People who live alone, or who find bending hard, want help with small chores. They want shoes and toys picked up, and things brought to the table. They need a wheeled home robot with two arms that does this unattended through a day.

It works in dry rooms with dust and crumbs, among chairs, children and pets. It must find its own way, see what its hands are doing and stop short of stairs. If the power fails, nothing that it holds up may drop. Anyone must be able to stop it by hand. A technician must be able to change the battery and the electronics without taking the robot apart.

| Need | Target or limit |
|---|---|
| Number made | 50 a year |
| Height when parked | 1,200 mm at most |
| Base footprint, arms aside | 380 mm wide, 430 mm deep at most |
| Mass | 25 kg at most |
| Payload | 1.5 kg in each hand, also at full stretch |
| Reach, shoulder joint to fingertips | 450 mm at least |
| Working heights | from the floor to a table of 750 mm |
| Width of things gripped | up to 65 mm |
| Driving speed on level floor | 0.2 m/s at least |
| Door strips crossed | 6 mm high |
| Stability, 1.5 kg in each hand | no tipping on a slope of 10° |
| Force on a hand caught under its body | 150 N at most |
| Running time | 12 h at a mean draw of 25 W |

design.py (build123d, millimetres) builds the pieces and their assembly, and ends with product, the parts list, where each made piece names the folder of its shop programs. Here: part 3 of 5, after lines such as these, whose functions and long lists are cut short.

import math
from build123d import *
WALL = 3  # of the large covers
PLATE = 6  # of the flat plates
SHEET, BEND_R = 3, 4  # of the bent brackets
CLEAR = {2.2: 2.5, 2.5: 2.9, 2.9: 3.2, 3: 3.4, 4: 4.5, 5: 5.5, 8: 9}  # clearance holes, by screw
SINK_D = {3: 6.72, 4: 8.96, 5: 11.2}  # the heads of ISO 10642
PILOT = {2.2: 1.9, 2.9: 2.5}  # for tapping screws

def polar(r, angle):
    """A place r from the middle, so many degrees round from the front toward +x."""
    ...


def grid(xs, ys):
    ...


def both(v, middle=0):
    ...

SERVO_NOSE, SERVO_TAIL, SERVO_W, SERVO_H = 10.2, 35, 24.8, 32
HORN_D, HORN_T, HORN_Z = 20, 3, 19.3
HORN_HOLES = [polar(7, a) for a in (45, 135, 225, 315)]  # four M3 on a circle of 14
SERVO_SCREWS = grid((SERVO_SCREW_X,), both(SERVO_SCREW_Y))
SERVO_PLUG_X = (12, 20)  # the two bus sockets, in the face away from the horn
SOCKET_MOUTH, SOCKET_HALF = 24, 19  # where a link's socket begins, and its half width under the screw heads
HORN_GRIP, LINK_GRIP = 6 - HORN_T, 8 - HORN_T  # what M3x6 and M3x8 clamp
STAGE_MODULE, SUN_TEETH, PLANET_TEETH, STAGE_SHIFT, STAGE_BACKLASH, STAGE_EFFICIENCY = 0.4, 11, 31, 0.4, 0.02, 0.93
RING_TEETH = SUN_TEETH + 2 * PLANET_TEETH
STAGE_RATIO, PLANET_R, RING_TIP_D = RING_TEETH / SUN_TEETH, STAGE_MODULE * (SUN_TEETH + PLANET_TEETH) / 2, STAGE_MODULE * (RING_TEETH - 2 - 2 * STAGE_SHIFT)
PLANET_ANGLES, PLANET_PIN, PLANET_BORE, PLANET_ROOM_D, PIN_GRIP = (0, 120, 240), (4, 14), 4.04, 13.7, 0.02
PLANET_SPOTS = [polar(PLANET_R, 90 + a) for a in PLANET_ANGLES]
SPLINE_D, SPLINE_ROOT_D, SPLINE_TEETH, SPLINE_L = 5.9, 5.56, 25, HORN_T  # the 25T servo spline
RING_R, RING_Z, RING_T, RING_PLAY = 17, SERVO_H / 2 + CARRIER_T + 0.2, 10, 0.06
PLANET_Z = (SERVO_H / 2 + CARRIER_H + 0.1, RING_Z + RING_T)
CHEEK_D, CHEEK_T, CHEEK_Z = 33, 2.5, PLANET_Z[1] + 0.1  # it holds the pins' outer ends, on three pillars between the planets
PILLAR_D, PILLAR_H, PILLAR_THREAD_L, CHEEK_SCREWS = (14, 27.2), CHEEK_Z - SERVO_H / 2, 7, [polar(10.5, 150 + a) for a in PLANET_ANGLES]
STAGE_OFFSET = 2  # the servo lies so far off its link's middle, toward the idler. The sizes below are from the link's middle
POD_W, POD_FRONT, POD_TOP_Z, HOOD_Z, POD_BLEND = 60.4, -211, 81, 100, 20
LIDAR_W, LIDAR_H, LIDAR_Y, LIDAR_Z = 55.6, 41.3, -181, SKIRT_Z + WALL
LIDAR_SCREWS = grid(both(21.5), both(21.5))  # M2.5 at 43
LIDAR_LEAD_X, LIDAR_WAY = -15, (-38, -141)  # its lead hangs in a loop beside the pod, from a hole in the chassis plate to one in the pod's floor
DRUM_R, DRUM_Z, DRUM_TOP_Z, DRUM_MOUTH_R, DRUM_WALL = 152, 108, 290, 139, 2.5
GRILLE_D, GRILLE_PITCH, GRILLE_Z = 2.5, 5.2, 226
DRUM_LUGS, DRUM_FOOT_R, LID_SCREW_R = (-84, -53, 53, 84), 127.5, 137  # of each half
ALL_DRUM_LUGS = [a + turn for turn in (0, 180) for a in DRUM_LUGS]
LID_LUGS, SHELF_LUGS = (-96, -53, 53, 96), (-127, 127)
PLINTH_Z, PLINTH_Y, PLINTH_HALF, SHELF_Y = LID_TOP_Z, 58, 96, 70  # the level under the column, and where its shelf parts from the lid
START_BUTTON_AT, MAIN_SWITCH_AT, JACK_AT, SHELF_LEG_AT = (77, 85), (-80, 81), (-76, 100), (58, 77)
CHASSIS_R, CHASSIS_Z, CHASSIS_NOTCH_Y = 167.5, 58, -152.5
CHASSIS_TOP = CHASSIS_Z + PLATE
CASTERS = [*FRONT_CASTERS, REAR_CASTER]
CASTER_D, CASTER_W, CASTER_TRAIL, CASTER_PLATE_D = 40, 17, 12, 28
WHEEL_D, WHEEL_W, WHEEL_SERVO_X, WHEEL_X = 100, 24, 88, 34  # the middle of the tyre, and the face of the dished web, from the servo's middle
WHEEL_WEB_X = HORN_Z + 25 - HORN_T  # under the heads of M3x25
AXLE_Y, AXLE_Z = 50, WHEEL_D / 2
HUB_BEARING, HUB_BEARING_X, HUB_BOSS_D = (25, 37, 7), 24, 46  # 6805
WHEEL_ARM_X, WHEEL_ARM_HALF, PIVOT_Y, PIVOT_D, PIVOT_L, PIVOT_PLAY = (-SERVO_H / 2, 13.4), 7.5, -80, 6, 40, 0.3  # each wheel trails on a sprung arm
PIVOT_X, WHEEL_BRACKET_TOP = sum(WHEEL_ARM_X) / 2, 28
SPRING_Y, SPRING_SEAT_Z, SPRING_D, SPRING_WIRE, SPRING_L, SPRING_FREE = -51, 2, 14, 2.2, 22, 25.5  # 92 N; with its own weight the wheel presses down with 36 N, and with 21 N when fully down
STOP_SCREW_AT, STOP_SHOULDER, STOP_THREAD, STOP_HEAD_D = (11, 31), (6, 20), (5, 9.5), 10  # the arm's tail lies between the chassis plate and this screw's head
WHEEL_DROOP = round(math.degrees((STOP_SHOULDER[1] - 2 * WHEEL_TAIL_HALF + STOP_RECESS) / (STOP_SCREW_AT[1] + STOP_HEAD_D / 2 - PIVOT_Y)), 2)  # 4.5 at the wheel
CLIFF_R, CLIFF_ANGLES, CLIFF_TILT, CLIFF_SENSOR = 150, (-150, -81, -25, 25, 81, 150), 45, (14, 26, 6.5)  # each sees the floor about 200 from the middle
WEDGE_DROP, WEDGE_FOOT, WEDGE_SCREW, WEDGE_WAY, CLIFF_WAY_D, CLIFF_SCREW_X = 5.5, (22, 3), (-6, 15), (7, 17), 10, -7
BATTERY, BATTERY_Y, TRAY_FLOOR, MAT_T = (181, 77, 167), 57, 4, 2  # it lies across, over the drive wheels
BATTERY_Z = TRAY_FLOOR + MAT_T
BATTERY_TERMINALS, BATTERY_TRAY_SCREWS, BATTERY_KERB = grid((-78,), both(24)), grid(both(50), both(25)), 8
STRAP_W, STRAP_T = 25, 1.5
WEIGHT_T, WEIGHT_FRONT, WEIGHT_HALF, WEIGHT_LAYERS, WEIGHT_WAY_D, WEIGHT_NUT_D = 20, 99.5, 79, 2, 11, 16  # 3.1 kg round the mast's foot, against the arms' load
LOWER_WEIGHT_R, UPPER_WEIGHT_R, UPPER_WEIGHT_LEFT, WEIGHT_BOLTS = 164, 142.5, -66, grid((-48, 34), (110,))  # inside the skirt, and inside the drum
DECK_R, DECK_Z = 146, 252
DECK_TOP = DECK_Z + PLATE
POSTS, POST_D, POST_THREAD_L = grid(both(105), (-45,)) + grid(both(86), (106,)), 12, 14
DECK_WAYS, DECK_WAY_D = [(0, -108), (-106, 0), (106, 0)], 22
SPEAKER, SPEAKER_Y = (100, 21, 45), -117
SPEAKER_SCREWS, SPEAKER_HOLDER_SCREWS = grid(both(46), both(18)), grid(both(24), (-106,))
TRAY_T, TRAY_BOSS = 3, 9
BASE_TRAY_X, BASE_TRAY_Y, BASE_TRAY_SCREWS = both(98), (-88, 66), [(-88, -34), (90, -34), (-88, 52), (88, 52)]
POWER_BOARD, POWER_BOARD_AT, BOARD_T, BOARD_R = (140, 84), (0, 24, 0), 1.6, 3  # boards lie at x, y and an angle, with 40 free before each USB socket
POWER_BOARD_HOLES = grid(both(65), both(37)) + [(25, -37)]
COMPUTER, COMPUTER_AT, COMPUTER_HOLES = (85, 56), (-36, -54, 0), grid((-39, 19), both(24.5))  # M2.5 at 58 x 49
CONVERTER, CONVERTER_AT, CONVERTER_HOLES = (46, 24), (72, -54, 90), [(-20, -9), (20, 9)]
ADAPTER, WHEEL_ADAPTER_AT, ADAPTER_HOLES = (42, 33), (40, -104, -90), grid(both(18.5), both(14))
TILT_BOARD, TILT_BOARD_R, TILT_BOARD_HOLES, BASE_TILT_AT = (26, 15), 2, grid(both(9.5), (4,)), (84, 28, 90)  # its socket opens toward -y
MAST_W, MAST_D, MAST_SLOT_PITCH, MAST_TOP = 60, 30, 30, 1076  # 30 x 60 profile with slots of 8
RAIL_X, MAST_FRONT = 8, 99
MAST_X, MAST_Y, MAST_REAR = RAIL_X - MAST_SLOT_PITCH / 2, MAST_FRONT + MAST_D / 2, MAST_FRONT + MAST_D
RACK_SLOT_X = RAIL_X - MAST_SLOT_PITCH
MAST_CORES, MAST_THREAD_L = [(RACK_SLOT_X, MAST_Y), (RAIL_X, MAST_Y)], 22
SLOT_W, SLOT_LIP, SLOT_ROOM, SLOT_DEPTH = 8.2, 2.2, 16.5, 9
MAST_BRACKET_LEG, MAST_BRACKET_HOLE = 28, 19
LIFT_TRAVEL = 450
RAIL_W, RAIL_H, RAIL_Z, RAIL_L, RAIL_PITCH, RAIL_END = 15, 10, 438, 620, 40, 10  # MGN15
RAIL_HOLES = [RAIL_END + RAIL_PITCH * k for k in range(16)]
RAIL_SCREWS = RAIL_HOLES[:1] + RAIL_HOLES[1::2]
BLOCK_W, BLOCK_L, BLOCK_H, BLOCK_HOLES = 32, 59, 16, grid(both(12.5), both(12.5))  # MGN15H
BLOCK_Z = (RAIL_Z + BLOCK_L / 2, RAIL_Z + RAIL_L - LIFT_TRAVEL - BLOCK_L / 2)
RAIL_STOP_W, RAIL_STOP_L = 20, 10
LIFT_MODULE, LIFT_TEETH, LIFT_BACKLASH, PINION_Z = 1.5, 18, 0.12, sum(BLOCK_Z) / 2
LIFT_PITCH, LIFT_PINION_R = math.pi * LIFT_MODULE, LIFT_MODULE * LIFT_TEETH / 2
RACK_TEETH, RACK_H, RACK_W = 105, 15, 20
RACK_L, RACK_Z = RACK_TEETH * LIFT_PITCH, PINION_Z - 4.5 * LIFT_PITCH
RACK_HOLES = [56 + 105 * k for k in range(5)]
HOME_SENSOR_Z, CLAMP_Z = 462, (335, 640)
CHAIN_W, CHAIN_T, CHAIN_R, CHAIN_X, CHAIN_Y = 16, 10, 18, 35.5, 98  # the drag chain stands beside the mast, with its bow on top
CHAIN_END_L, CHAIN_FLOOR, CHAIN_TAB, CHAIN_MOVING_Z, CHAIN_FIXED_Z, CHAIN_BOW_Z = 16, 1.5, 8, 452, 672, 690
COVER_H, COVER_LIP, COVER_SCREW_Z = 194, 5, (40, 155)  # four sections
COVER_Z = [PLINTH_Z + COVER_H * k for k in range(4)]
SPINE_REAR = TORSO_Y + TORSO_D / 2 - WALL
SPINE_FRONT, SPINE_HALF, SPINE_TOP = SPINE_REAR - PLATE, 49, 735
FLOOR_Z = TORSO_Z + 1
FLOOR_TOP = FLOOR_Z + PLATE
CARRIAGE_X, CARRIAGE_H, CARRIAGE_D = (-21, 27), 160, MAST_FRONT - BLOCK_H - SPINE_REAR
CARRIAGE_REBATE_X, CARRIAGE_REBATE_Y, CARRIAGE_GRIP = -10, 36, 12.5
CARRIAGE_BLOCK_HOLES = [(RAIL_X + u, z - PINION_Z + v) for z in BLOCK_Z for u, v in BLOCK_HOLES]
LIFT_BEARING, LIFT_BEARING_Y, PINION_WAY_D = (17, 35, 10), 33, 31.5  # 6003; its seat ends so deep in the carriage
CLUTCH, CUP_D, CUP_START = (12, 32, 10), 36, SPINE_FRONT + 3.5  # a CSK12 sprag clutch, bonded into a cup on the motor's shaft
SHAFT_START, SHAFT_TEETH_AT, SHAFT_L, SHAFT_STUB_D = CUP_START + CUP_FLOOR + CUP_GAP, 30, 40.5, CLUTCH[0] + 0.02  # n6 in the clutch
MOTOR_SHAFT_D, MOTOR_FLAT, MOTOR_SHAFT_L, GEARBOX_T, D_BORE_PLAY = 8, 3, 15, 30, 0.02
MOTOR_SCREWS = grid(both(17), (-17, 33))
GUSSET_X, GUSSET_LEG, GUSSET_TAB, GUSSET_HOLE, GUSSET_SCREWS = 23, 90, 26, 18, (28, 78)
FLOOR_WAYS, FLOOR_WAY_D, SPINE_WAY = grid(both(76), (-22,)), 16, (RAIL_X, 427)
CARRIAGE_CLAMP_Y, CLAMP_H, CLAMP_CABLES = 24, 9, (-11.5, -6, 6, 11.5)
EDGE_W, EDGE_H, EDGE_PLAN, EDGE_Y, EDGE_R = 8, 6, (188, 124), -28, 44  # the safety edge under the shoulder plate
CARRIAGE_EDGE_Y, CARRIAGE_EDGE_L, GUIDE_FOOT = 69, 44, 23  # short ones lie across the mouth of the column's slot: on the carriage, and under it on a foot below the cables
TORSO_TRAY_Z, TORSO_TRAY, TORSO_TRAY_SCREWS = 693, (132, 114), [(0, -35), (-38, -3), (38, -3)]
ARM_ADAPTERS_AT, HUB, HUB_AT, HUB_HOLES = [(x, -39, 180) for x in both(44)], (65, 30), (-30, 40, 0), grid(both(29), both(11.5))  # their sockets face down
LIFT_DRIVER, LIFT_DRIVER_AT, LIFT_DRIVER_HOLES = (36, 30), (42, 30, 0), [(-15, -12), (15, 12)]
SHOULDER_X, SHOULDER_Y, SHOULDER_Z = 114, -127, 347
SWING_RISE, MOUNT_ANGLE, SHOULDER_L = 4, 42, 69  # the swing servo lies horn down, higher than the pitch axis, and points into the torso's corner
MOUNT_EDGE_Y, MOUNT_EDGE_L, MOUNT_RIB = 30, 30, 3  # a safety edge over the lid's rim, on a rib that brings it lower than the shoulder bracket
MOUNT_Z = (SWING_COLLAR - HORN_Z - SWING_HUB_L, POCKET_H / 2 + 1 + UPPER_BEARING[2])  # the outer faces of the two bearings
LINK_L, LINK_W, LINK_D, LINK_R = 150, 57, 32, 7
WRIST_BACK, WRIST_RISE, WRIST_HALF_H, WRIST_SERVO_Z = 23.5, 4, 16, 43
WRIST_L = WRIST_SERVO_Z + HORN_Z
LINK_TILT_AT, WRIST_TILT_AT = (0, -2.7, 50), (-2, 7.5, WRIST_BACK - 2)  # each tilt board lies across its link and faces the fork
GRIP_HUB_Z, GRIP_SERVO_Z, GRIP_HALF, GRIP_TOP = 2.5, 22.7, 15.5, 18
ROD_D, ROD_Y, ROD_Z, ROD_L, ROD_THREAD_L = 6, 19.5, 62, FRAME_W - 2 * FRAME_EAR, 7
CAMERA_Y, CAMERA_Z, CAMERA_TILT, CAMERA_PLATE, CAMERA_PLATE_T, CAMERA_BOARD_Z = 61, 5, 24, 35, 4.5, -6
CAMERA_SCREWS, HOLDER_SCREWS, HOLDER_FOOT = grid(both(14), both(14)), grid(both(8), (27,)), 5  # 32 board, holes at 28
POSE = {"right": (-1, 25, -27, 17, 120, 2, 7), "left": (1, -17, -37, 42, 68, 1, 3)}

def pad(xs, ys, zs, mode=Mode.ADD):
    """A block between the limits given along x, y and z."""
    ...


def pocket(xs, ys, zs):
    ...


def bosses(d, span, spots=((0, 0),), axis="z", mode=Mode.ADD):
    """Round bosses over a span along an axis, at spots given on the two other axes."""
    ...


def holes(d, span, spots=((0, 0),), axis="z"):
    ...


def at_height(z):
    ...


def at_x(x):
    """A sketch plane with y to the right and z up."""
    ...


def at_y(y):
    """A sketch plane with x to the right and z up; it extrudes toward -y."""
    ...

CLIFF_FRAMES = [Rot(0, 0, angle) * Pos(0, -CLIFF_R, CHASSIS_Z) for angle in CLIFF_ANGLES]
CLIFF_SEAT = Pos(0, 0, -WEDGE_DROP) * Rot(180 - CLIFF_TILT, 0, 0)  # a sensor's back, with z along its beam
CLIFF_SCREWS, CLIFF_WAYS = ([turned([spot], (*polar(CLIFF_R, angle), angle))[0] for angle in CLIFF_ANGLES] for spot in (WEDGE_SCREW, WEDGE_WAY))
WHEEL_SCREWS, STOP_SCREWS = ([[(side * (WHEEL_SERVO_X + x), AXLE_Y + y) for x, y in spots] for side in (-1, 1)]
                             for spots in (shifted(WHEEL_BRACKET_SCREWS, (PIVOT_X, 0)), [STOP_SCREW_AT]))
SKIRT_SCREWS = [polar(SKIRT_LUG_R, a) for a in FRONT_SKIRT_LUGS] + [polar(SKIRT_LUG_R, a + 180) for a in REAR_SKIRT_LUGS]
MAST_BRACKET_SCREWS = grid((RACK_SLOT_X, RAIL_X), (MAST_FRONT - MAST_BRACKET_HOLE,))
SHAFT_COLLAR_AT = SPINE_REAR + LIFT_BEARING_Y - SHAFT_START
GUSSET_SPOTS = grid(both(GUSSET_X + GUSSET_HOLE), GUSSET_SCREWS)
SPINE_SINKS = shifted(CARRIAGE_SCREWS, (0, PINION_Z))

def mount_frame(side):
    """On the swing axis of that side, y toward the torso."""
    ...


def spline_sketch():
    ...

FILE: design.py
def make_guide_rod():
    with BuildPart() as rod:
        bosses(ROD_D, (0, ROD_L))
        chamfer(rod.edges().filter_by(GeomType.CIRCLE), 0.4)
        holes(3, (0, ROD_THREAD_L))
        holes(3, (ROD_L - ROD_THREAD_L, ROD_L))
        holes(2.5, (0, ROD_THREAD_L + 2))
        holes(2.5, (ROD_L - ROD_THREAD_L - 2, ROD_L))
    return rod.part


CAMERA_FRAME = Pos(0, CAMERA_Y, CAMERA_Z) * Rot(CAMERA_TILT, 0, 0)


def make_camera_holder():
    """In the gripper's own frame: a foot, a stem that leans back and a plate that looks down at the fingers."""
    foot, face = GRIP_TOP + HOLDER_FOOT, Plane(CAMERA_FRAME)
    front, rear = (face.from_local_coords((0, 1 - CAMERA_PLATE / 2, z)) for z in (0, -CAMERA_PLATE_T))
    with BuildPart() as holder:
        with BuildSketch(at_x(-CAMERA_PLATE / 2)):
            Polygon((foot, 10), (rear.Y, rear.Z), (front.Y, front.Z), (foot, 22), align=None)
        extrude(amount=CAMERA_PLATE)
        with BuildSketch():
            Polygon((-6.5, foot), (6.5, foot), (CAMERA_PLATE / 2 - 3, rear.Y), (3 - CAMERA_PLATE / 2, rear.Y), align=None)
        extrude(amount=30, both=True, mode=Mode.INTERSECT)
        pad(both(12), (GRIP_TOP, foot), (8, 41))
        with BuildSketch(face):
            RectangleRounded(CAMERA_PLATE, CAMERA_PLATE, 2)
            SlotOverall(24.6, 16.6, mode=Mode.SUBTRACT)
        extrude(amount=-CAMERA_PLATE_T)
        with BuildSketch(face.offset(-CAMERA_PLATE_T)):  # spacers under the camera's board
            with Locations(*CAMERA_SCREWS):
                Circle(2.5)
        extrude(amount=CAMERA_BOARD_Z + CAMERA_PLATE_T)
        with BuildSketch(face):
            with Locations(*CAMERA_SCREWS):
                Circle(PILOT[2.2] / 2)
        extrude(amount=CAMERA_BOARD_Z, mode=Mode.SUBTRACT)
        holes(CLEAR[2.2], (GRIP_TOP, foot), HOLDER_SCREWS, "y")
    return holder.part


# ---------------------------------------------------------------- standard parts

SCREW_HEADS = {  # diameter, height, key
    "ISO4762": {3: (5.5, 3, 2.5), 4: (7, 4, 3), 5: (8.5, 5, 4), 8: (13, 8, 6)},
    "ISO7380": {3: (5.7, 1.65, 2), 4: (7.6, 2.2, 2.5), 5: (9.5, 2.75, 3), 8: (14, 4.4, 5)},
    "ISO7045": {2.5: (5, 2.1, 1.5)},
    "TAPPING": {2.2: (4.2, 1.8, 1.3), 2.9: (5.5, 2.4, 1.8)}}


def make_screw(standard, d, length):
    head_d, head_h, key = SCREW_HEADS[standard][d]
    with BuildPart() as screw:
        bosses(head_d, (0, head_h))
        fillet(screw.edges().group_by(Axis.Z)[-1], head_h * (0.1 if standard == "ISO4762" else 0.6))
        bosses(d, (-length, 0))
        with BuildSketch(at_height(head_h)):
            RegularPolygon(key / 2, 6, major_radius=False)
        extrude(amount=-0.55 * head_h, mode=Mode.SUBTRACT)
    return screw.part


def make_countersunk_screw(d, length):
    with BuildPart() as screw:
        with BuildSketch(Plane.XZ):
            Polygon((0, -length), (d / 2, -length), (d / 2, (d - SINK_D[d]) / 2), (SINK_D[d] / 2, 0), (0, 0), align=None)
        revolve(axis=Axis.Z)
        with BuildSketch():
            RegularPolygon((d + 1) / 4, 6, major_radius=False)
        extrude(amount=-0.4 * d, mode=Mode.SUBTRACT)
    return screw.part


def make_stop_screw():
    """An ISO 7379 shoulder screw, about the face under its head."""
    (d, length), (thread_d, thread_l) = STOP_SHOULDER, STOP_THREAD
    with BuildPart() as screw:
        bosses(STOP_HEAD_D, (0, 4.5))
        bosses(d, (-length, 0))
        bosses(thread_d, (-length - thread_l, 0))
        with BuildSketch(at_height(4.5)):
            RegularPolygon(1.5, 6, major_radius=False)
        extrude(amount=-2.5, mode=Mode.SUBTRACT)
    return screw.part


def make_nut(d, flats, height, collar=0):
    with BuildPart() as nut:
        with BuildSketch():
            RegularPolygon(flats / 2, 6, major_radius=False)
        extrude(amount=height)
        bosses(0.9 * flats, (0, height + collar))
        holes(d, (0, height + collar))
    return nut.part


def make_ring(outside, bore, span):
    """Inserts, bearing rings, and with no bore dowels and studs."""
    with BuildPart() as ring:
        bosses(outside, span)
        if bore:
            holes(bore, span)
    return ring.part


def make_bearing_ring(bearing, inner):
    bore, outside, width = bearing
    between = bore + 0.32 * (outside - bore)
    return make_ring(between, bore, (0, width)) if inner else make_ring(outside, between + 0.4, (0, width))


def make_grommet(d):
    """For a hole of d in a plate that stands on z = 0: a flange above, and below a barb that is pushed through."""
    with BuildPart() as grommet:
        with BuildSketch(Plane.XZ):
            r = d / 2
            Polygon((r - 2, -2), (r - 0.5, -2), (1.15 * r, 0), (r, 0), (r, PLATE), (r + 2, PLATE), (r + 2, PLATE + 1.5), (r - 2, PLATE + 1.5), align=None)
        revolve(axis=Axis.Z)
    return grommet.part


def make_slot_nut(d):
    """For a slot of 8 along y; z = 0 is the profile's face. Its sprung ball bears on the slot's floor, so that it stays where it is put."""
    with BuildPart() as nut:
        with BuildSketch(at_y(9)):
            half = [(4, -7), (7.5, -4.5), (7.5, -SLOT_LIP), (3.9, -SLOT_LIP), (3.9, -0.5)]
            Polygon(*half, *[(-x, z) for x, z in half[::-1]], align=None)
        extrude(amount=14)
        with Locations((0, 6, 2.25 - SLOT_DEPTH)):
            Sphere(2.25)
        holes(d, (-7, 0))
    return nut.part


# ---------------------------------------------------------------- bought units

def make_servo_case():
    with BuildPart() as case:
        pad((-SERVO_NOSE, SERVO_TAIL), both(SERVO_W / 2), both(SERVO_H / 2))
        fillet(case.edges().filter_by(Axis.Z), 2)
        for z in both(9.5):  # the joints of its three shells
            with BuildSketch(at_height(z)):
                with Locations(((SERVO_TAIL - SERVO_NOSE) / 2, 0)):
                    Rectangle(SERVO_TAIL + SERVO_NOSE + 2, SERVO_W + 2)
                    RectangleRounded(SERVO_TAIL + SERVO_NOSE - 0.6, SERVO_W - 0.6, 1.7, mode=Mode.SUBTRACT)
            extrude(amount=0.2, both=True, mode=Mode.SUBTRACT)
        holes(6.1, both(SERVO_H / 2))
        for side in (-1, 1):
            holes(PILOT[2.2], (side * 7.5, side * SERVO_H / 2), SERVO_SCREWS)
            pocket(SERVO_PLUG_X, (side * 0.5, side * 10.5), (-SERVO_H / 2, 6 - SERVO_H / 2))
    return case.part


def make_servo_output():
    """The 25-spline shaft with its horn."""
    with BuildPart() as output:
        bosses(6, (-12, HORN_Z))
        bosses(HORN_D, (HORN_Z - HORN_T, HORN_Z))
        holes(3, (HORN_Z - HORN_T, HORN_Z), HORN_HOLES)
    return output.part


def make_servo_spline():
    """The same shaft with its horn left off."""
    with BuildPart() as output:
        bosses(6, (-8, HORN_Z - SPLINE_L))
        extrude(Pos(0, 0, HORN_Z - SPLINE_L) * spline_sketch(), amount=SPLINE_L)
    return output.part


def make_servo_idler():
    """The disc that turns freely in the case's back."""
    with BuildPart() as idler:
        bosses(6, (-HORN_Z, -9))
        bosses(HORN_D, (-HORN_Z, HORN_T - HORN_Z))
        holes(3, (-HORN_Z, HORN_T - HORN_Z), HORN_HOLES)
    return idler.part


def make_lift_motor():
    """About its output shaft, with its face on z = 0 and the can toward +y."""
    with BuildPart() as motor:
        with BuildSketch():
            with Locations((0, 8)):
                RectangleRounded(44, 60, 4)
        extrude(amount=-GEARBOX_T)
        bosses(29, (38, 95), [(0, -GEARBOX_T / 2)], "y")
        bosses(26, (95, 108), [(0, -GEARBOX_T / 2)], "y")  # Hall encoder
        pad(both(8), (98, 106), (-GEARBOX_T - 3, -GEARBOX_T + 5))  # its socket
        holes(MOTOR_SHAFT_D + 0.1, (-24, 0))
        holes(CLEAR[4], (-GEARBOX_T, 0), MOTOR_SCREWS)
    return motor.part


def make_lift_motor_shaft():
    with BuildPart() as shaft:
        bosses(MOTOR_SHAFT_D, (-23.8, MOTOR_SHAFT_L))
        pocket((MOTOR_FLAT, 5), both(5), (2, MOTOR_SHAFT_L))
    return shaft.part


def make_caster_stem():
    with BuildPart() as stem:
        bosses(8, (0, 17))
        bosses(CASTER_PLATE_D, (-7, 0))
        bosses(8, (-11.2, -7))
        bosses(13, (-13, -11.2))
    return stem.part


CASTER_AXLE_Z = CASTER_D / 2 - CHASSIS_Z


def make_caster_fork():
    with BuildPart() as fork:
        with BuildSketch(at_x(-CASTER_W / 2 - 2.5)):
            Polygon((-12, -9), (CASTER_TRAIL - 5, CASTER_AXLE_Z - 2), (CASTER_TRAIL + 5, CASTER_AXLE_Z), (13, -9), align=None)
            with Locations((CASTER_TRAIL, CASTER_AXLE_Z)):
                Circle(5.5)
        extrude(amount=CASTER_W + 5)
        pocket(both(CASTER_W / 2 + 0.5), both(30), (-50, -11))
        bosses(CASTER_PLATE_D, (-11, -7.05))
        bosses(5, both(CASTER_W / 2 + 3), [(CASTER_TRAIL, CASTER_AXLE_Z)], "x")
        holes(8.1, (-12, 0))
    return fork.part

def make_caster_wheel():
    with BuildPart() as wheel:
        bosses(CASTER_D, both(CASTER_W / 2))
        fillet(wheel.edges().filter_by(GeomType.CIRCLE), 4)
        holes(5.1, both(CASTER_W / 2))
    return wheel.part


def make_drive_wheel():
    """Its rim is dished over the hub's bearing."""
    rim = both(WHEEL_W / 2)
    with BuildPart() as wheel:
        bosses(WHEEL_D - 14, rim)
        holes(WHEEL_D - 22, (rim[0], 0))
        holes(WHEEL_D - 22, (WHEEL_WEB_X - WHEEL_X, rim[1]))
        holes(16, rim, [polar(27, 60 * k) for k in range(6)])
        holes(8, rim)
        holes(CLEAR[3], rim, HORN_HOLES)
    return wheel.part


def make_drive_tyre():
    with BuildPart() as tyre:
        bosses(WHEEL_D, both(WHEEL_W / 2))
        fillet(tyre.edges().filter_by(GeomType.CIRCLE), 4)
        holes(WHEEL_D - 14, both(WHEEL_W / 2))
    return tyre.part


def make_rail():
    """Along y, with its foot on z = 0."""
    with BuildPart() as rail:
        pad(both(RAIL_W / 2), (0, RAIL_L), (0, RAIL_H))
        for side in (-1, 1):
            pocket((side * (RAIL_W / 2 - 1.2), side * RAIL_W / 2), (0, RAIL_L), (5.5, 8))
        holes(3.5, (0, RAIL_H), grid((0,), RAIL_HOLES))
        holes(6, (RAIL_H - 4.5, RAIL_H), grid((0,), RAIL_HOLES))
    return rail.part


def make_rail_block():
    with BuildPart() as block:
        pad(both(BLOCK_W / 2), both(BLOCK_L / 2), (4, BLOCK_H))
        pocket(both(RAIL_W / 2 + 0.05), both(BLOCK_L / 2), (0, RAIL_H + 0.05))
        for side in (-1, 1):
            pad((side * (RAIL_W / 2 - 1.15), side * (RAIL_W / 2 + 1)), both(BLOCK_L / 2), (5.55, 7.95))
        holes(3, (BLOCK_H - 5, BLOCK_H), BLOCK_HOLES)
    return block.part


def make_battery():
    with BuildPart() as battery:
        with BuildSketch():
            RectangleRounded(*BATTERY[:2], 3)
        extrude(amount=BATTERY[2])
        bosses(14, (BATTERY[2], BATTERY[2] + 3), BATTERY_TERMINALS)  # capped terminals
    return battery.part


def make_battery_strap():
    """As it lies, drawn tight round the battery and the tray's floor."""
    low, high = STRAP_T + 0.3, BATTERY_Z + BATTERY[2]
    with BuildPart() as strap:
        with BuildSketch(at_x(0)):
            with Locations((0, (low + high) / 2)):
                RectangleRounded(BATTERY[1] + 2 * STRAP_T, high - low + 2 * STRAP_T, STRAP_T)
                Rectangle(BATTERY[1], high - low, mode=Mode.SUBTRACT)
        extrude(amount=STRAP_W / 2, both=True)
    return strap.part


def make_lidar():
    with BuildPart() as lidar:
        with BuildSketch():
            RectangleRounded(LIDAR_W, LIDAR_W, 6)
        extrude(amount=POD_TOP_Z - LIDAR_Z)
        bosses(LIDAR_W - 3, (0, LIDAR_H))
        fillet(lidar.edges().group_by(Axis.Z)[-1], 2)
        with BuildSketch(at_height(27)):  # its window
            Circle(LIDAR_W / 2)
            Circle(LIDAR_W / 2 - 2, mode=Mode.SUBTRACT)
        extrude(amount=7, mode=Mode.SUBTRACT)
        pocket(both(2.5, LIDAR_LEAD_X), both(5), (0, 5))  # socket
        holes(2.5, (0, 4.5), LIDAR_SCREWS)
    return lidar.part


def make_speaker():
    with BuildPart() as speaker:
        with BuildSketch():
            RectangleRounded(SPEAKER[0], SPEAKER[2], 3)
        extrude(amount=5)
        with BuildSketch():
            RectangleRounded(SPEAKER[0] - 16, SPEAKER[2], 3)
        extrude(amount=SPEAKER[1])
        holes(34, (SPEAKER[1] - 3, SPEAKER[1]), grid(both(20), (0,)))
        holes(CLEAR[2.9], (0, 5), SPEAKER_SCREWS)
    return speaker.part


def make_module(size, fixings, parts):
    """A bought board with its holes; parts are its sockets and chips, as limits along x and y and a height."""
    with BuildPart() as module:
        with BuildSketch():
            RectangleRounded(*size, 2)
        extrude(amount=BOARD_T)
        for xs, ys, high in parts:
            pad(xs, ys, (BOARD_T, BOARD_T + high))
        holes(2.5, (0, BOARD_T), fixings)
    return module.part


COMPUTER_PARTS = [((26, 44), (-26, -11), 15.5), ((26, 44), (-8, 7), 15.5), ((23, 44), (10, 26), 13.5), ((-35, 15), (22, 27), 8.5), ((-34, 14), (-18, 18), 11),
    ((-35.5, -26.5), (-29, -21.5), 3.2)]
CONVERTER_PARTS = [((-6, 6), (-6, 6), 8), ((15, 23), (-11, 3), 9), ((-23, -15), (-3, 11), 9)]
ADAPTER_PARTS = [((-13, -3), (-15, -9), 7), ((3, 13), (-15, -9), 7), ((-13, -2), (8, 16.5), 9), ((4, 13), (9.5, 16.5), 3.2), ((-4, 4), (-4, 3), 1.5)]
HUB_PARTS = [((x - 7, x + 7), (-15, 2), 15.5) for x in (-17, 0, 17)] + [((-4.5, 4.5), (8, 15), 3.2)]
LIFT_DRIVER_PARTS = [((-10, 12), (-15, -8), 9), ((-12, -3), (8, 15), 3.2), ((-5, 5), (-4, 4), 2.5)]


def make_camera():
    """A board of 32 with its lens holder and lens, along z from the board's front."""
    with BuildPart() as camera:
        with BuildSketch():
            RectangleRounded(32, 32, 1.5)
        extrude(amount=-BOARD_T)
        with BuildSketch():
            SlotOverall(24, 16)
        extrude(amount=9)
        bosses(12, (9, 16))
        bosses(14.5, (16, 22))
        holes(9, (21, 22))
        pad(both(5), (-15, -9), (-BOARD_T - 4, -BOARD_T))  # USB socket
        holes(2.4, (-BOARD_T, 0), CAMERA_SCREWS)
    return camera.part


def make_stop_button():
    with BuildPart() as button:
        bosses(27, (11, 20))
        fillet(button.edges().group_by(Axis.Z)[-1], 5)
        bosses(12, (0, 11))
        bosses(20, (0, 5))
        bosses(16, (-12, 0))
        bosses(14, (-28, -12))
        for x in both(3):
            pad(both(0.4, x), both(1.4), (-34, -28))
    return button.part


def make_start_button():
    with BuildPart() as button:
        bosses(9, (2, 4))
        bosses(15, (0, 2))
        bosses(12, (-11, 0))
        for x in both(2.5):
            pad(both(0.4, x), both(1), (-16, -11))
    return button.part


def make_safety_edge():
    """As it is stuck on, with its two ends at the rear."""
    wide, deep = EDGE_PLAN
    with BuildPart() as edge:
        with BuildSketch():
            RectangleRounded(wide, deep, EDGE_R)
            RectangleRounded(wide - 2 * EDGE_W, deep - 2 * EDGE_W, EDGE_R - EDGE_W, mode=Mode.SUBTRACT)
        extrude(amount=-EDGE_H)
        fillet(edge.edges().group_by(Axis.Z)[0], 3)
        pocket(both(3), (0, deep), (-EDGE_H, 0))
    return edge.part


def make_short_edge(length):
    """Along x, under the face that it is stuck to."""
    with BuildPart() as edge:
        pad(both(length / 2), both(EDGE_W / 2), (-EDGE_H, 0))
        fillet(edge.edges().group_by(Axis.Z)[0].filter_by(Axis.X), 3)
    return edge.part


def make_chain_end():
    """The drag chain's end link, along y. It is open to +z, where the cables are laid in with their plugs on."""
    with BuildPart() as end:
        pad(both(CHAIN_W / 2), both(CHAIN_END_L / 2), (0, CHAIN_T))
        pocket(both(CHAIN_W / 2 - 2.5), both(CHAIN_END_L / 2), (CHAIN_FLOOR, CHAIN_T))
        holes(CLEAR[2.9], (0, CHAIN_FLOOR))
    return end.part


def make_main_switch():
    with BuildPart() as switch:
        pad(both(10.5), both(7.5), (0, 2))
        pad(both(8.3), both(5), (2, 4))
        pad(both(9.5), both(6.35), (-11, 0))
        with BuildSketch(at_y(2.5)):  # its snap wings
            Polygon((-10.1, -WALL - 0.05), (-9.5, -9), (9.5, -9), (10.1, -WALL - 0.05), align=None)
        extrude(amount=5)
        for x in both(3.5):
            pad(both(0.4, x), both(2.4), (-17, -11))
    return switch.part


def make_charge_jack():
    with BuildPart() as jack:
        bosses(10, (0, 2))
        bosses(8, (-8, 0))
        bosses(6.5, (-13, -8))
        holes(5.6, (-7, 2))
    return jack.part


def make_sensor(xs, ys, high, screw):
    """A small potted sensor with one hole."""
    with BuildPart() as sensor:
        pad(xs, ys, (0, high))
        fillet(sensor.edges().filter_by(Axis.Z), 1.5)
        holes(CLEAR[screw], (0, high))
    return sensor.part


# ---------------------------------------------------------------- where each copy goes, and in which order

WORLD, UP, DOWN, FRONT, REAR, PLUS_X, MINUS_X = Location(), (0, 0, 1), (0, 0, -1), (0, -1, 0), (0, 1, 0), (1, 0, 0), (-1, 0, 0)
places, bodies = {}, {"base": []}
order, joins, joints, drives, couples, stops, springs, tools, wheels = [], [], [], [], [], [], [], [], []


def seat(origin, z_dir=UP, x_dir=None):
    return Plane(origin, x_dir=x_dir, z_dir=z_dir).location


def point(frame, *spot):
    return [round(v, 3) for v in (frame * Pos(*spot)).position]


def way(frame, direction):
    return [round(v, 6) for v in (frame * Pos(*direction)).position - frame.position]


def copy(piece, body, place):
    places.setdefault(piece, []).append(place)
    bodies.setdefault(body, []).append(f"{piece}-{len(places[piece])}")
    return bodies[body][-1]


def step(names, direction=UP, travel=60, frame=WORLD):
    return {"put": [names] if isinstance(names, str) else names, "from": way(frame, direction), "travel": travel}


def group(name, steps, direction, travel, frame=WORLD):
    return [{"group": name, "steps": [{"put": steps[0]["put"]}, *steps[1:]]}, step("@" + name, direction, travel, frame)]


def fasten(piece, body, spots, direction=UP, frame=WORLD, travel=40):
    """Screws, nuts or inserts at spots of a frame, put in from that direction. Every screw in metal takes medium thread locker."""
    return step([copy(piece, body, frame * seat(spot, direction)) for spot in spots], direction, travel, frame)


def level(spots, z):
    return [(x, y, z) for x, y in spots]


def upright(spots, y):
    return [(x, y, z) for x, z in spots]


def inserts(size, body, host, spots, direction=UP, frame=WORLD):
    pressed = fasten(f"Insert M{size}", body, spots, direction, frame, 15)
    joins.extend([name, host, "press"] for name in pressed["put"])  # they are knurled and melted in
    return pressed


def grommets(d, body, spots, frame):
    return fasten(f"Grommet {d}", body, level(spots, 0), UP, frame, 15)


def hinge(name, on, moves, frame, axis=UP, span=None, **more):
    joints.append({"name": name, "type": "hinge", "on": on, "moves": moves, "at": point(frame, 0, 0, 0), "axis": way(frame, axis),
        **({"range": list(span)} if span else {}), **more})


# N m rated, N m at most and degrees a second. The torque limit of every STS3250 is set to half its stall, at which it draws 2.4 A.
# With its stage of 73 to 11 it gives 9.9 N m rated. At full stretch, 1.5 kg asks 9.2 N m of the pitch axis, 5.9 of the elbow and 2.9 of the wrist.
# The servo's encoder then reads the same every 54 degrees of its joint. The tilt boards of the two links tell which of these turns it is in, from gravity alone:
# each joint's angle is known as soon as the power is on, wherever the arm has sunk or been moved to, and nothing is homed.
SERVO_RATINGS = {"Joint servo": (1.6, 2.45, 400), "Light servo": (1.0, 2.9, 270)}


def drive(joint, pair, kind, ratio=1, efficiency=1):
    rated, peak, speed = SERVO_RATINGS[kind]
    drives.append({"joint": joint, "by": pair, "rated": round(rated * ratio * efficiency, 2), "peak": round(peak * ratio * efficiency, 2), "speed": round(speed / ratio), "brake": False})


def servo(kind, joint, on, moves, case, output):
    """A servo's case and output, with the drive that they make."""
    pair = [copy(kind, on, case), copy(kind + " output", moves, output)]
    drive(joint, pair, kind)
    return pair


def geared_servo(joint, on, moves, case, link, carrier_piece, cheek_piece="Carrier cheek"):
    """A servo with its planetary stage, whose ring turns that link. It gives the servo's parts, the steps that centre the carrier on the coupling before any screw
    goes in, and those that put in the gears and close the stage."""
    (x, y, _), axis, rotor = way(case.inverse() * link, UP), way(case.inverse() * link, PLUS_X), f"{joint} rotor"
    ring_at = math.degrees(math.atan2(y, x))
    ring_frame, sun_frame = case * Rot(0, 0, ring_at), case * Rot(0, 0, (180 * (1 + PLANET_TEETH) - RING_TEETH * ring_at) / SUN_TEETH)
    parts = [copy("Geared servo", on, case), copy("Geared servo output", rotor, sun_frame), copy("Geared servo idler", moves, ring_frame)]
    plate, ring = copy(carrier_piece, on, case * Pos(0, 0, SERVO_H / 2)), copy("Ring gear", moves, ring_frame * Pos(0, 0, RING_Z))
    coupling, sun = copy("Sun coupling", rotor, sun_frame * Pos(0, 0, HORN_Z - SPLINE_L)), copy("Sun gear", rotor, sun_frame * Pos(0, 0, HORN_Z))
    pins, planets = fasten("Planet pin", on, level(PLANET_SPOTS, CHEEK_Z + CHEEK_T - PLANET_PIN[1]), UP, case, 15), []
    cheek = copy(cheek_piece, on, case * Pos(0, 0, CHEEK_Z))
    joins.extend([pin, end, "press"] for pin in pins["put"] for end in (plate, cheek))
    hinge(rotor, on, rotor, case, axis)
    for k, (spot, at) in enumerate(zip(PLANET_SPOTS, PLANET_ANGLES), 1):
        planet, frame = f"{joint} planet {k}", case * Pos(*spot, PLANET_Z[0])
        planets.append(copy("Planet gear", planet, frame * Rot(0, 0, at + RING_TEETH * (ring_at - at) / PLANET_TEETH)))
        hinge(planet, on, planet, frame, axis)
        couples.append({"follows": planet, "drive": joint, "ratio": RING_TEETH / PLANET_TEETH, "between": [planets[-1], ring]})
    couples.append({"follows": rotor, "drive": f"{joint} planet 1", "ratio": -PLANET_TEETH / SUN_TEETH, "between": [sun, planets[0]]})
    drive(joint, parts[:2], "Joint servo", STAGE_RATIO, STAGE_EFFICIENCY)
    centring = [step(coupling, UP, 20, case), *group(f"{joint} carrier", [step(plate), pins], UP, 20, case)]
    gearing = [step(part, UP, 20, case) for part in (sun, planets, ring, cheek)]
    return parts, centring, [*gearing, fasten("Countersunk screw M3x8", on, level(CHEEK_SCREWS, CHEEK_Z + CHEEK_T), UP, case, 15)]


def case_screws(body, case, depth, length=9.5, spots=SERVO_SCREWS):
    """Their heads bear so far from the servo's middle, toward its horn."""
    return fasten(f"Tapping screw 2.2x{length}", body, level(spots, depth), UP if depth > 0 else DOWN, case)


def horn_screws(body, output, side=1, grip=HORN_GRIP):
    return fasten(f"Cap screw M3x{grip + HORN_T:.0f}", body, level(HORN_HOLES, side * (HORN_Z + grip)), (0, 0, side), output)


def mount_module(piece, body, tray, at, fixings, screw="Tapping screw 2.2x6.5"):
    board = tray * Pos(*at[:2], TRAY_BOSS) * Rot(0, 0, at[2])
    return [step(copy(piece, body, board), UP, 30, tray), fasten(screw, body, level(fixings, BOARD_T), UP, board)]


LINK_TILT_SEAT, WRIST_TILT_SEAT = (seat(at, DOWN, PLUS_X) for at in (LINK_TILT_AT, WRIST_TILT_AT))


def tilt_board(body, frame):
    return [step(copy("Tilt board", body, frame), UP, 70, frame), fasten("Tapping screw 2.2x6.5", body, level(TILT_BOARD_HOLES, BOARD_T), UP, frame, 70)]


def caster_steps():
    steps = []
    for k, spot in enumerate(CASTERS, 1):
        stem, fork, wheel = Pos(*spot, CHASSIS_Z), f"caster {k}", f"caster wheel {k}"
        axle = stem * seat((0, CASTER_TRAIL, CASTER_AXLE_Z), PLUS_X)
        parts = [copy("Caster stem", "base", stem), copy("Caster fork", fork, stem), copy("Caster wheel", wheel, axle)]
        hinge(fork + " swivel", "base", fork, stem)
        hinge(wheel, fork, wheel, axle)
        wheels.append([wheel, parts[2]])
        steps.extend([step(parts, DOWN, 40), fasten("Lock nut M8", "base", [(*spot, CHASSIS_TOP)])])
    return steps


def wheel_frame(side):
    return Pos(side * WHEEL_SERVO_X, AXLE_Y, AXLE_Z) * Rot(0, 0 if side > 0 else 180, 0)


def build_wheel_module(name, side):
    arm, wheel, frame = f"{name} wheel arm", f"{name} wheel", wheel_frame(side)
    shaft, middle = frame * seat((0, 0, 0), PLUS_X, FRONT), Pos(side * (WHEEL_SERVO_X + PIVOT_X), AXLE_Y, AXLE_Z)
    mount, race, spring_foot = copy("Wheel mount", arm, frame), shaft * Pos(0, 0, HUB_BEARING_X), middle * Pos(0, SPRING_Y, SPRING_SEAT_Z)
    rings, hub = [copy("Hub bearing outer ring", arm, race), copy("Hub bearing inner ring", wheel, race)], copy("Wheel hub", wheel, shaft * Pos(0, 0, HORN_Z))
    rim = [copy(piece, wheel, shaft * Pos(0, 0, WHEEL_X)) for piece in ("Drive wheel", "Drive tyre")]
    bushes = [copy("Pivot bush", arm, frame * seat((end, PIVOT_Y, 0), inward)) for end, inward in zip(WHEEL_ARM_X, (PLUS_X, MINUS_X))]
    bracket, spring = copy("Wheel bracket", "base", middle), copy("Wheel spring", "base", spring_foot)
    pin = copy("Pivot pin", "base", middle * seat((-PIVOT_L / 2, PIVOT_Y, 0), PLUS_X))
    joins.extend([[rings[0], mount, "glue"], [rings[1], hub, "press"]])  # the bearing is bonded while the hub centres it on the horn
    joins.extend([[pin, bracket, "glue"], *[[bush, mount, "glue"] for bush in bushes]])
    order.extend(group(f"{name} wheel module", [
        step(mount), step(bushes[0], MINUS_X, 10, frame), step(bushes[1], PLUS_X, 10, frame),
        step(servo("Light servo", wheel, arm, wheel, shaft, shaft), DOWN, 50, shaft), case_screws(arm, shaft, SOCKET_HALF + 1),
        *group(f"{name} wheel hub", [step(hub), step(rings, DOWN, 15, shaft)], UP, 30, shaft),  # on the bench, a sleeve presses the bearing onto the hub by its inner ring
        step(rim, UP, 30, shaft), horn_screws(wheel, shaft, grip=WHEEL_WEB_X - HORN_Z),
        step(spring, UP, 20), step(bracket, UP, 40), step(pin, MINUS_X, PIVOT_L + 10, frame)], DOWN, 80))
    stop = fasten("Stop screw", "base", level(STOP_SCREWS[side > 0], CHASSIS_Z - STOP_SHOULDER[1]), DOWN)
    order.extend([fasten("Cap screw M4x10", "base", level(WHEEL_SCREWS[side > 0], CHASSIS_Z - 4), DOWN), stop])
    hinge(arm, "base", arm, middle * Pos(0, PIVOT_Y, 0), MINUS_X, (0, WHEEL_DROOP))  # it goes down only where the floor falls away under its wheel
    hinge(wheel, arm, wheel, Pos(side * (WHEEL_SERVO_X + WHEEL_X), AXLE_Y, AXLE_Z), PLUS_X)
    stops.extend({"joint": arm, "at": at, "between": [mount, other]} for at, other in ((0, "Chassis plate-1"), (WHEEL_DROOP, stop["put"][0])))
    springs.append({"copy": spring, "from": ["base", point(spring_foot, 0, 0, SPRING_L)], "to": [arm, point(spring_foot, 0, 0, 0)]})
    wheels.append([wheel, rim[1]])


BATTERY_FRAME, BASE_TRAY_FRAME = Pos(0, BATTERY_Y, CHASSIS_TOP), Pos(0, 0, DECK_TOP)
TORSO_TRAY_FRAME = seat((0, SPINE_FRONT, TORSO_TRAY_Z), FRONT, PLUS_X)
MOTOR_FRAME = seat((0, SPINE_FRONT, PINION_Z), REAR, MINUS_X)


def on_mast(x, z, face=FRONT):
    """A frame on a face of the mast, with y up."""
    y = {FRONT: MAST_FRONT, REAR: MAST_REAR, PLUS_X: MAST_Y}[face]
    return seat((x, y, z), face, Vector(UP).cross(Vector(face)))


def slot_nuts(size, frames):
    return step([copy(f"Slot nut M{size}", "base", frame) for frame in frames], UP, MAST_TOP)


def build_chassis():
    order.extend([{"put": [copy("Chassis plate", "base", Pos(0, 0, CHASSIS_Z))]}, grommets(FLOOR_WAY_D, "base", [LIDAR_WAY], Pos(0, 0, CHASSIS_Z))])
    for k, frame in enumerate(CLIFF_FRAMES, 1):
        sensor = frame * CLIFF_SEAT * Pos(CLIFF_SCREW_X, 0, 0)
        order.extend(group(f"stair sensor {k}", [
            step(copy("Sensor wedge", "base", frame)), step(copy("Stair sensor", "base", sensor), UP, 20, sensor),
            fasten("Tapping screw 2.9x13", "base", [(0, 0, CLIFF_SENSOR[2])], UP, sensor)], DOWN, 20))
    order.append(fasten("Button screw M4x8", "base", level(CLIFF_SCREWS, CHASSIS_Z - WEDGE_FOOT[1]), DOWN))  # their tips stay inside the plate, under the counterweight
    build_wheel_module("right", -1)
    build_wheel_module("left", 1)
    weights = ["Lower weight"] * WEIGHT_LAYERS + ["Upper weight"] * WEIGHT_LAYERS
    order.extend([
        *caster_steps(),
        step(copy("Battery tray", "base", BATTERY_FRAME)),
        fasten("Countersunk screw M4x10", "base", level(BATTERY_TRAY_SCREWS, TRAY_FLOOR), UP, BATTERY_FRAME),
        step(copy("Battery mat", "base", BATTERY_FRAME * Pos(0, 0, TRAY_FLOOR))),
        *[step(copy(piece, "base", Pos(0, 0, CHASSIS_TOP + k * WEIGHT_T))) for k, piece in enumerate(weights)],
        fasten("Cap screw M8x100", "base", level(WEIGHT_BOLTS, CHASSIS_Z), DOWN, travel=110),
        fasten("Lock nut M8", "base", level(WEIGHT_BOLTS, CHASSIS_TOP + len(weights) * WEIGHT_T)),
        fasten("Deck post", "base", level(POSTS, CHASSIS_TOP)),
        fasten("Cap screw M5x16", "base", level(POSTS, CHASSIS_Z), DOWN),
        step(copy("Mast", "base", Pos(MAST_X, MAST_Y, CHASSIS_TOP))),
        fasten("Button screw M8x25", "base", level(MAST_CORES, CHASSIS_Z), DOWN)])


def build_deck():
    bracket_nuts = [on_mast(x, DECK_TOP + MAST_BRACKET_HOLE) for x in (RACK_SLOT_X, RAIL_X)]
    order.extend([
        *group("deck", [step(copy("Deck", "base", Pos(0, 0, DECK_Z))), grommets(DECK_WAY_D, "base", DECK_WAYS, Pos(0, 0, DECK_Z))], UP, 900),
        fasten("Cap screw M5x16", "base", level(POSTS, DECK_TOP)),
        slot_nuts(4, bracket_nuts),
        step(copy("Mast bracket", "base", Pos(MAST_X, MAST_FRONT, DECK_TOP)), FRONT),
        fasten("Button screw M4x8", "base", level(MAST_BRACKET_SCREWS, DECK_TOP + SHEET)),
        fasten("Button screw M4x10", "base", [point(nut, 0, 0, SHEET) for nut in bracket_nuts], FRONT),
        step(copy("Base tray", "base", BASE_TRAY_FRAME)),
        fasten("Button screw M4x8", "base", level(BASE_TRAY_SCREWS, DECK_TOP + TRAY_T)),
        *mount_module("Power board", "base", BASE_TRAY_FRAME, POWER_BOARD_AT, POWER_BOARD_HOLES, "Tapping screw 2.9x9.5"),
        *mount_module("Computer", "base", BASE_TRAY_FRAME, COMPUTER_AT, COMPUTER_HOLES),
        *mount_module("Converter", "base", BASE_TRAY_FRAME, CONVERTER_AT, CONVERTER_HOLES),
        *mount_module("Bus adapter", "base", BASE_TRAY_FRAME, WHEEL_ADAPTER_AT, ADAPTER_HOLES),
        *mount_module("Tilt board", "base", BASE_TRAY_FRAME, BASE_TILT_AT, TILT_BOARD_HOLES)])


def lid_spots(angles, z):
    return level([polar(LID_SCREW_R, a) for a in angles], z)


def drum_screws(angles):
    return fasten("Cap screw M4x10", "base", level([polar(DRUM_FOOT_R, a) for a in angles], DECK_TOP + 5))


def close_base_rear():
    skirt, drum, shelf = copy("Rear skirt", "base", Rot(0, 0, 180)), copy("Rear drum", "base", Rot(0, 0, 180)), copy("Column shelf", "base", WORLD)
    switch = copy("Main switch", "base", Pos(*MAIN_SWITCH_AT, PLINTH_Z))
    joins.append([switch, shelf, "snap"])
    order.extend([
        *group("rear drum", [step(drum), inserts(3, "base", drum, lid_spots(ALL_DRUM_LUGS[4:], DRUM_TOP_Z))], REAR, 200), drum_screws(ALL_DRUM_LUGS[4:]),
        *group("rear skirt", [step(skirt), inserts(4, "base", skirt, level(SKIRT_SCREWS[4:], CHASSIS_TOP), DOWN)], REAR, 200),
        fasten("Cap screw M4x12", "base", level(SKIRT_SCREWS[4:], CHASSIS_Z), DOWN),
        {"group": "shelf", "steps": [
            {"put": [shelf]}, step([switch, copy("Start button", "base", Pos(*START_BUTTON_AT, PLINTH_Z)), copy("Charge jack", "base", Pos(*JACK_AT, PLINTH_Z))]),
            fasten("Start button nut", "base", level([START_BUTTON_AT], PLINTH_Z - WALL), DOWN),
            fasten("Jack nut", "base", level([JACK_AT], PLINTH_Z - WALL), DOWN)]},
        {"put": ["@shelf"], "path": [[0, 0, DRUM_TOP_Z - DECK_TOP + 3], [0, 100, 0]]},
        fasten("Button screw M3x8", "base", lid_spots(SHELF_LUGS, DRUM_TOP_Z + WALL))])


def close_base_front():
    """Last of all, so that boards and battery are changed with the robot whole."""
    tray, battery, strap = "Battery tray-1", copy("Battery", "base", BATTERY_FRAME * Pos(0, 0, BATTERY_Z)), copy("Battery strap", "base", BATTERY_FRAME)
    skirt, drum = copy("Front skirt", "base", WORLD), copy("Front drum", "base", WORLD)
    lidar, speaker = Pos(0, LIDAR_Y, LIDAR_Z), seat((0, SPEAKER_Y, GRILLE_Z - 1), FRONT, PLUS_X)
    joins.extend([[strap, battery, "tie"], [strap, tray, "tie"]])  # cinched through its buckle
    order.extend([
        {"put": [battery], "path": [[0, 0, BATTERY_KERB + 2], [0, -280, 0]]}, {"put": [strap], "in_place": "tied"},
        *group("speaker", [
            step(copy("Speaker holder", "base", Pos(0, SPEAKER_Y, DECK_Z))), step(copy("Speaker", "base", speaker), FRONT),
            fasten("Tapping screw 2.9x13", "base", level(SPEAKER_SCREWS, 5), UP, speaker)], FRONT, 60),
        {"put": fasten("Cap screw M4x10", "base", level(SPEAKER_HOLDER_SCREWS, DECK_Z - 4), DOWN)["put"], "path": [[0, 0, -70], [0, -100, 0]]},
        *group("front drum", [step(drum), inserts(3, "base", drum, lid_spots(LID_LUGS[1:3], DRUM_TOP_Z))], FRONT, 200), drum_screws(DRUM_LUGS),
        *group("front skirt", [
            step(skirt), inserts(4, "base", skirt, level(SKIRT_SCREWS[:4], CHASSIS_TOP), DOWN),
            step(copy("Lidar", "base", lidar), REAR, 80), fasten("Pan screw M2.5x6", "base", level(LIDAR_SCREWS, -WALL), DOWN, lidar)], FRONT, 200),
        fasten("Cap screw M4x12", "base", level(SKIRT_SCREWS[:4], CHASSIS_Z), DOWN),
        {"put": [copy("Lid", "base", WORLD)], "path": [[0, 0, 6], [0, -300, 0]]},
        fasten("Button screw M3x8", "base", lid_spots(LID_LUGS, DRUM_TOP_Z + WALL), travel=15)])


MAST_CLAMPS = [on_mast(MAST_X + MAST_W / 2, z, PLUS_X) for z in CLAMP_Z]
CARRIAGE_CLAMP = seat((RAIL_X, SPINE_REAR + CARRIAGE_CLAMP_Y, PINION_Z - CARRIAGE_H / 2), DOWN, MINUS_X)
CHAIN_ENDS = [seat((CHAIN_X, CHAIN_Y + side * (CHAIN_R - CHAIN_T / 2), z), (0, side, 0), (-side, 0, 0)) for side, z in ((1, CHAIN_FIXED_Z), (-1, CHAIN_MOVING_Z))]
CARRIAGE_EDGES = [seat((sum(CARRIAGE_X) / 2, CARRIAGE_EDGE_Y, PINION_Z + side * (CARRIAGE_H / 2 + rise)), (0, 0, -side), PLUS_X) for side, rise in ((-1, GUIDE_FOOT), (1, 0))]
COVER_NUTS = [on_mast(x, z + up, REAR) for z in COVER_Z for x, up in zip((RACK_SLOT_X, RAIL_X), COVER_SCREW_Z)]


def chain_end(body, frame):
    return [step(copy("Chain end", body, frame), UP, 15, frame), fasten("Tapping screw 2.9x9.5", body, [(0, 0, CHAIN_FLOOR)], UP, frame, 15)]

def build_lift():
    rail_nuts, rack_nuts = [on_mast(RAIL_X, RAIL_Z + z) for z in RAIL_SCREWS], [on_mast(RACK_SLOT_X, RACK_Z + z) for z in RACK_HOLES]
    stop_nuts = [on_mast(RAIL_X, z) for z in (RAIL_Z - RAIL_STOP_L / 2, RAIL_Z + RAIL_L + RAIL_STOP_L / 2)]
    sensor, carriage, shaft = on_mast(RACK_SLOT_X, HOME_SENSOR_Z), Pos(0, SPINE_REAR, PINION_Z), MOTOR_FRAME * Pos(0, 0, SHAFT_START - SPINE_FRONT)
    spine = seat((0, SPINE_REAR, 0), FRONT, PLUS_X)
    blocks, ends = [copy("Rail block", "torso", on_mast(RAIL_X, z)) for z in BLOCK_Z], [copy("Rail stop", "base", nut) for nut in stop_nuts]
    rack, slide = copy("Lift rack", "base", Pos(-LIFT_PINION_R, MAST_FRONT - RACK_W / 2, RACK_Z)), copy("Carriage", "torso", carriage)
    pinion, race = copy("Pinion shaft", "lift pinion", shaft), shaft * Pos(0, 0, SHAFT_COLLAR_AT - LIFT_BEARING[2])
    rings = [copy("Lift bearing outer ring", "torso", race), copy("Lift bearing inner ring", "lift pinion", race)]
    motor = [copy("Lift motor", "torso", MOTOR_FRAME), copy("Lift motor shaft", "lift pinion", MOTOR_FRAME)]
    clutch = [copy(f"Lift clutch {ring} ring", "lift pinion", shaft) for ring in ("outer", "inner")]
    cup, guide = copy("Clutch cup", "lift pinion", MOTOR_FRAME * Pos(0, 0, CUP_START - SPINE_FRONT)), copy("Cable guide", "torso", CARRIAGE_CLAMP)
    edges = [copy("Carriage edge", "torso", place) for place in CARRIAGE_EDGES]
    joins.extend([[rings[0], slide, "press"], [rings[1], pinion, "press"], [clutch[1], pinion, "press"], [clutch[0], cup, "glue"]])
    joins.extend([edge, bed, "glue"] for edge, bed in zip(edges, (guide, slide)))
    order.extend([
        slot_nuts(5, stop_nuts[:1]), slot_nuts(3, rail_nuts), slot_nuts(5, stop_nuts[1:]), slot_nuts(4, rack_nuts + COVER_NUTS + [sensor] + MAST_CLAMPS),
        step(copy("Rail", "base", on_mast(RAIL_X, RAIL_Z)), FRONT),
        fasten("Cap screw M3x12", "base", [point(nut, 0, 0, RAIL_H - 4.5) for nut in rail_nuts], FRONT),
        step(blocks, UP, RAIL_L + 20), step(ends, FRONT),
        fasten("Cap screw M5x16", "base", [point(nut, 0, 0, RAIL_H) for nut in stop_nuts], FRONT),
        step(copy("Home sensor", "base", sensor), FRONT), fasten("Cap screw M4x16", "base", [(0, 0, 10)], UP, sensor),
        step([copy(piece, "base", clamp) for piece, clamp in zip(("Cable clamp", "Chain anchor"), MAST_CLAMPS)], PLUS_X),
        fasten("Cap screw M4x16", "base", [point(clamp, 0, 0, CLAMP_H) for clamp in MAST_CLAMPS], PLUS_X), *chain_end("base", CHAIN_ENDS[0]),
        *group("carriage", [  # on the bench, a sleeve presses the bearing onto the pinion by its inner ring, and then into the carriage by its outer ring
            step(slide), *group("pinion", [step(pinion), step(rings, FRONT)], FRONT, 60),
            step(clutch, FRONT, 40), step(cup, FRONT, 40),  # the clutch is pressed on by its inner ring, the way round in which it grips to lift
            step(guide, DOWN), fasten("Cap screw M4x16", "torso", [(0, 0, CLAMP_H)], UP, CARRIAGE_CLAMP),
            *chain_end("torso", CHAIN_ENDS[1]), step(edges[0], DOWN, 10), step(edges[1], UP, 10)], FRONT, 80),
        fasten("Cap screw M3x16", "torso", upright(CARRIAGE_BLOCK_HOLES, CARRIAGE_D - CARRIAGE_GRIP), FRONT, carriage, 60),
        step(rack, MINUS_X, 30),  # it is pushed to the pinion over a shim of 0.1, with the carriage run to each screw in turn
        fasten("Cap screw M4x25", "base", [point(nut, 0, 0, RACK_W) for nut in rack_nuts], FRONT),
        *group("spine", [step(copy("Spine", "torso", spine)), grommets(DECK_WAY_D, "torso", [SPINE_WAY], spine)], FRONT, 60),
        fasten("Countersunk screw M5x16", "torso", upright(SPINE_SINKS, SPINE_FRONT), FRONT),
        step(motor, FRONT, 30),
        fasten("Cap screw M4x35", "torso", level(MOTOR_SCREWS, -GEARBOX_T), DOWN, MOTOR_FRAME, 50)])
    joints.append({"name": "lift", "type": "slide", "on": "base", "moves": "torso", "at": [RAIL_X, MAST_FRONT - RAIL_H, PINION_Z], "axis": list(UP), "range": [0, LIFT_TRAVEL],
        "holds_by": motor})
    hinge("lift pinion", "torso", "lift pinion", MOTOR_FRAME)
    stops.extend({"joint": "lift", "at": at, "between": [block, end]} for at, block, end in zip((0, LIFT_TRAVEL), blocks, ends))
    couples.append({"follows": "lift pinion", "drive": "lift", "ratio": -math.degrees(1 / LIFT_PINION_R), "between": [pinion, rack]})
    # 1.8 N m at 28 rpm and 6 at stall, on a greased rack. There is no brake: the worm locks itself, and the torso hangs on it by the sprag clutch.
    # So the motor only lifts and lets down. What lies under the torso bears no more than its weight, and a hand can lift it off at any time, with or without power.
    drives.append({"joint": "lift", "by": motor, "rated": 125, "peak": 420, "speed": 40, "brake": False})


def build_torso_frame():
    edge = copy("Safety edge", "torso", Pos(0, EDGE_Y, FLOOR_Z))
    joins.append([edge, "Shoulder plate-1", "glue"])
    gussets = [seat((GUSSET_X, SPINE_FRONT, FLOOR_TOP), PLUS_X, UP), seat((-GUSSET_X, SPINE_FRONT, FLOOR_TOP), MINUS_X, FRONT)]
    order.extend([
        step([copy("Gusset", "torso", place) for place in gussets], FRONT),
        fasten("Button screw M4x8", "torso", [(x, SPINE_FRONT - SHEET, FLOOR_TOP + z) for x, z in GUSSET_SPOTS], FRONT),
        step(copy("Shoulder plate", "torso", Pos(0, 0, FLOOR_Z)), FRONT, 160), grommets(FLOOR_WAY_D, "torso", FLOOR_WAYS, Pos(0, 0, FLOOR_Z)), step(edge, DOWN, 10),
        fasten("Button screw M4x8", "torso", [(x, SPINE_FRONT - y, FLOOR_TOP + SHEET) for x, y in GUSSET_SPOTS]),
        step(copy("Torso tray", "torso", TORSO_TRAY_FRAME), FRONT),
        fasten("Button screw M4x8", "torso", level(TORSO_TRAY_SCREWS, TRAY_T), UP, TORSO_TRAY_FRAME),
        *[s for at in ARM_ADAPTERS_AT for s in mount_module("Bus adapter", "torso", TORSO_TRAY_FRAME, at, ADAPTER_HOLES)],
        *mount_module("USB hub", "torso", TORSO_TRAY_FRAME, HUB_AT, HUB_HOLES),
        *mount_module("Lift driver", "torso", TORSO_TRAY_FRAME, LIFT_DRIVER_AT, LIFT_DRIVER_HOLES)])


def arm_frames(name):
    """The frames of an arm's links as it stands: shoulder, upper arm, forearm, wrist and gripper."""
    side, swing, pitch, elbow, wrist, roll, _ = POSE[name]
    frames = [Pos(side * SHOULDER_X, SHOULDER_Y, SHOULDER_Z) * Rot(0, 0, swing)]
    for link in (Pos(0, -SHOULDER_L, 0) * Rot(pitch, 0, 0), Pos(0, 0, LINK_L) * Rot(elbow, 0, 0), Pos(0, 0, LINK_L) * Rot(wrist, 0, 0),
        Pos(0, WRIST_RISE, WRIST_L) * Rot(0, 0, roll)):
        frames.append(frames[-1] * link)
    return frames


def arm_bodies(name):
    return [f"{name} {link}" for link in ("shoulder", "upper arm", "forearm", "wrist", "gripper")]


def gear_sides(name):
    """Along x, where the gears of pitch, elbow and wrist lie: the first two toward the torso."""
    return -POSE[name][0], -POSE[name][0], -1


def link_place(name, k):
    """Upper arm and forearm are turned about their length, so that each takes its ring on the side of the gears."""
    return arm_frames(name)[k] * Rot(0, 0, 90 - 90 * gear_sides(name)[k - 1])


def servo_frames(name):
    """Where an arm's six servo cases sit, from the shoulder out."""
    frames = arm_frames(name)
    geared = [frame * seat((-side * STAGE_OFFSET, *spot), (side, 0, 0), tail)
              for frame, side, spot, tail in zip(frames, gear_sides(name), ((-SHOULDER_L, 0), (0, LINK_L), (0, LINK_L)), (REAR, DOWN, DOWN))]
    return [mount_frame(POSE[name][0]) * seat((0, 0, 0), DOWN, REAR), *geared, frames[3] * Pos(0, WRIST_RISE, WRIST_SERVO_Z), frames[4] * seat((0, 0, GRIP_SERVO_Z), UP, FRONT)]


def swing_output(name):
    return arm_frames(name)[0] * seat((0, 0, SWING_RISE), DOWN, PLUS_X)


MOUNT_EDGE_SEAT = Pos(0, MOUNT_EDGE_Y, MOUNT_Z[0] - MOUNT_RIB)
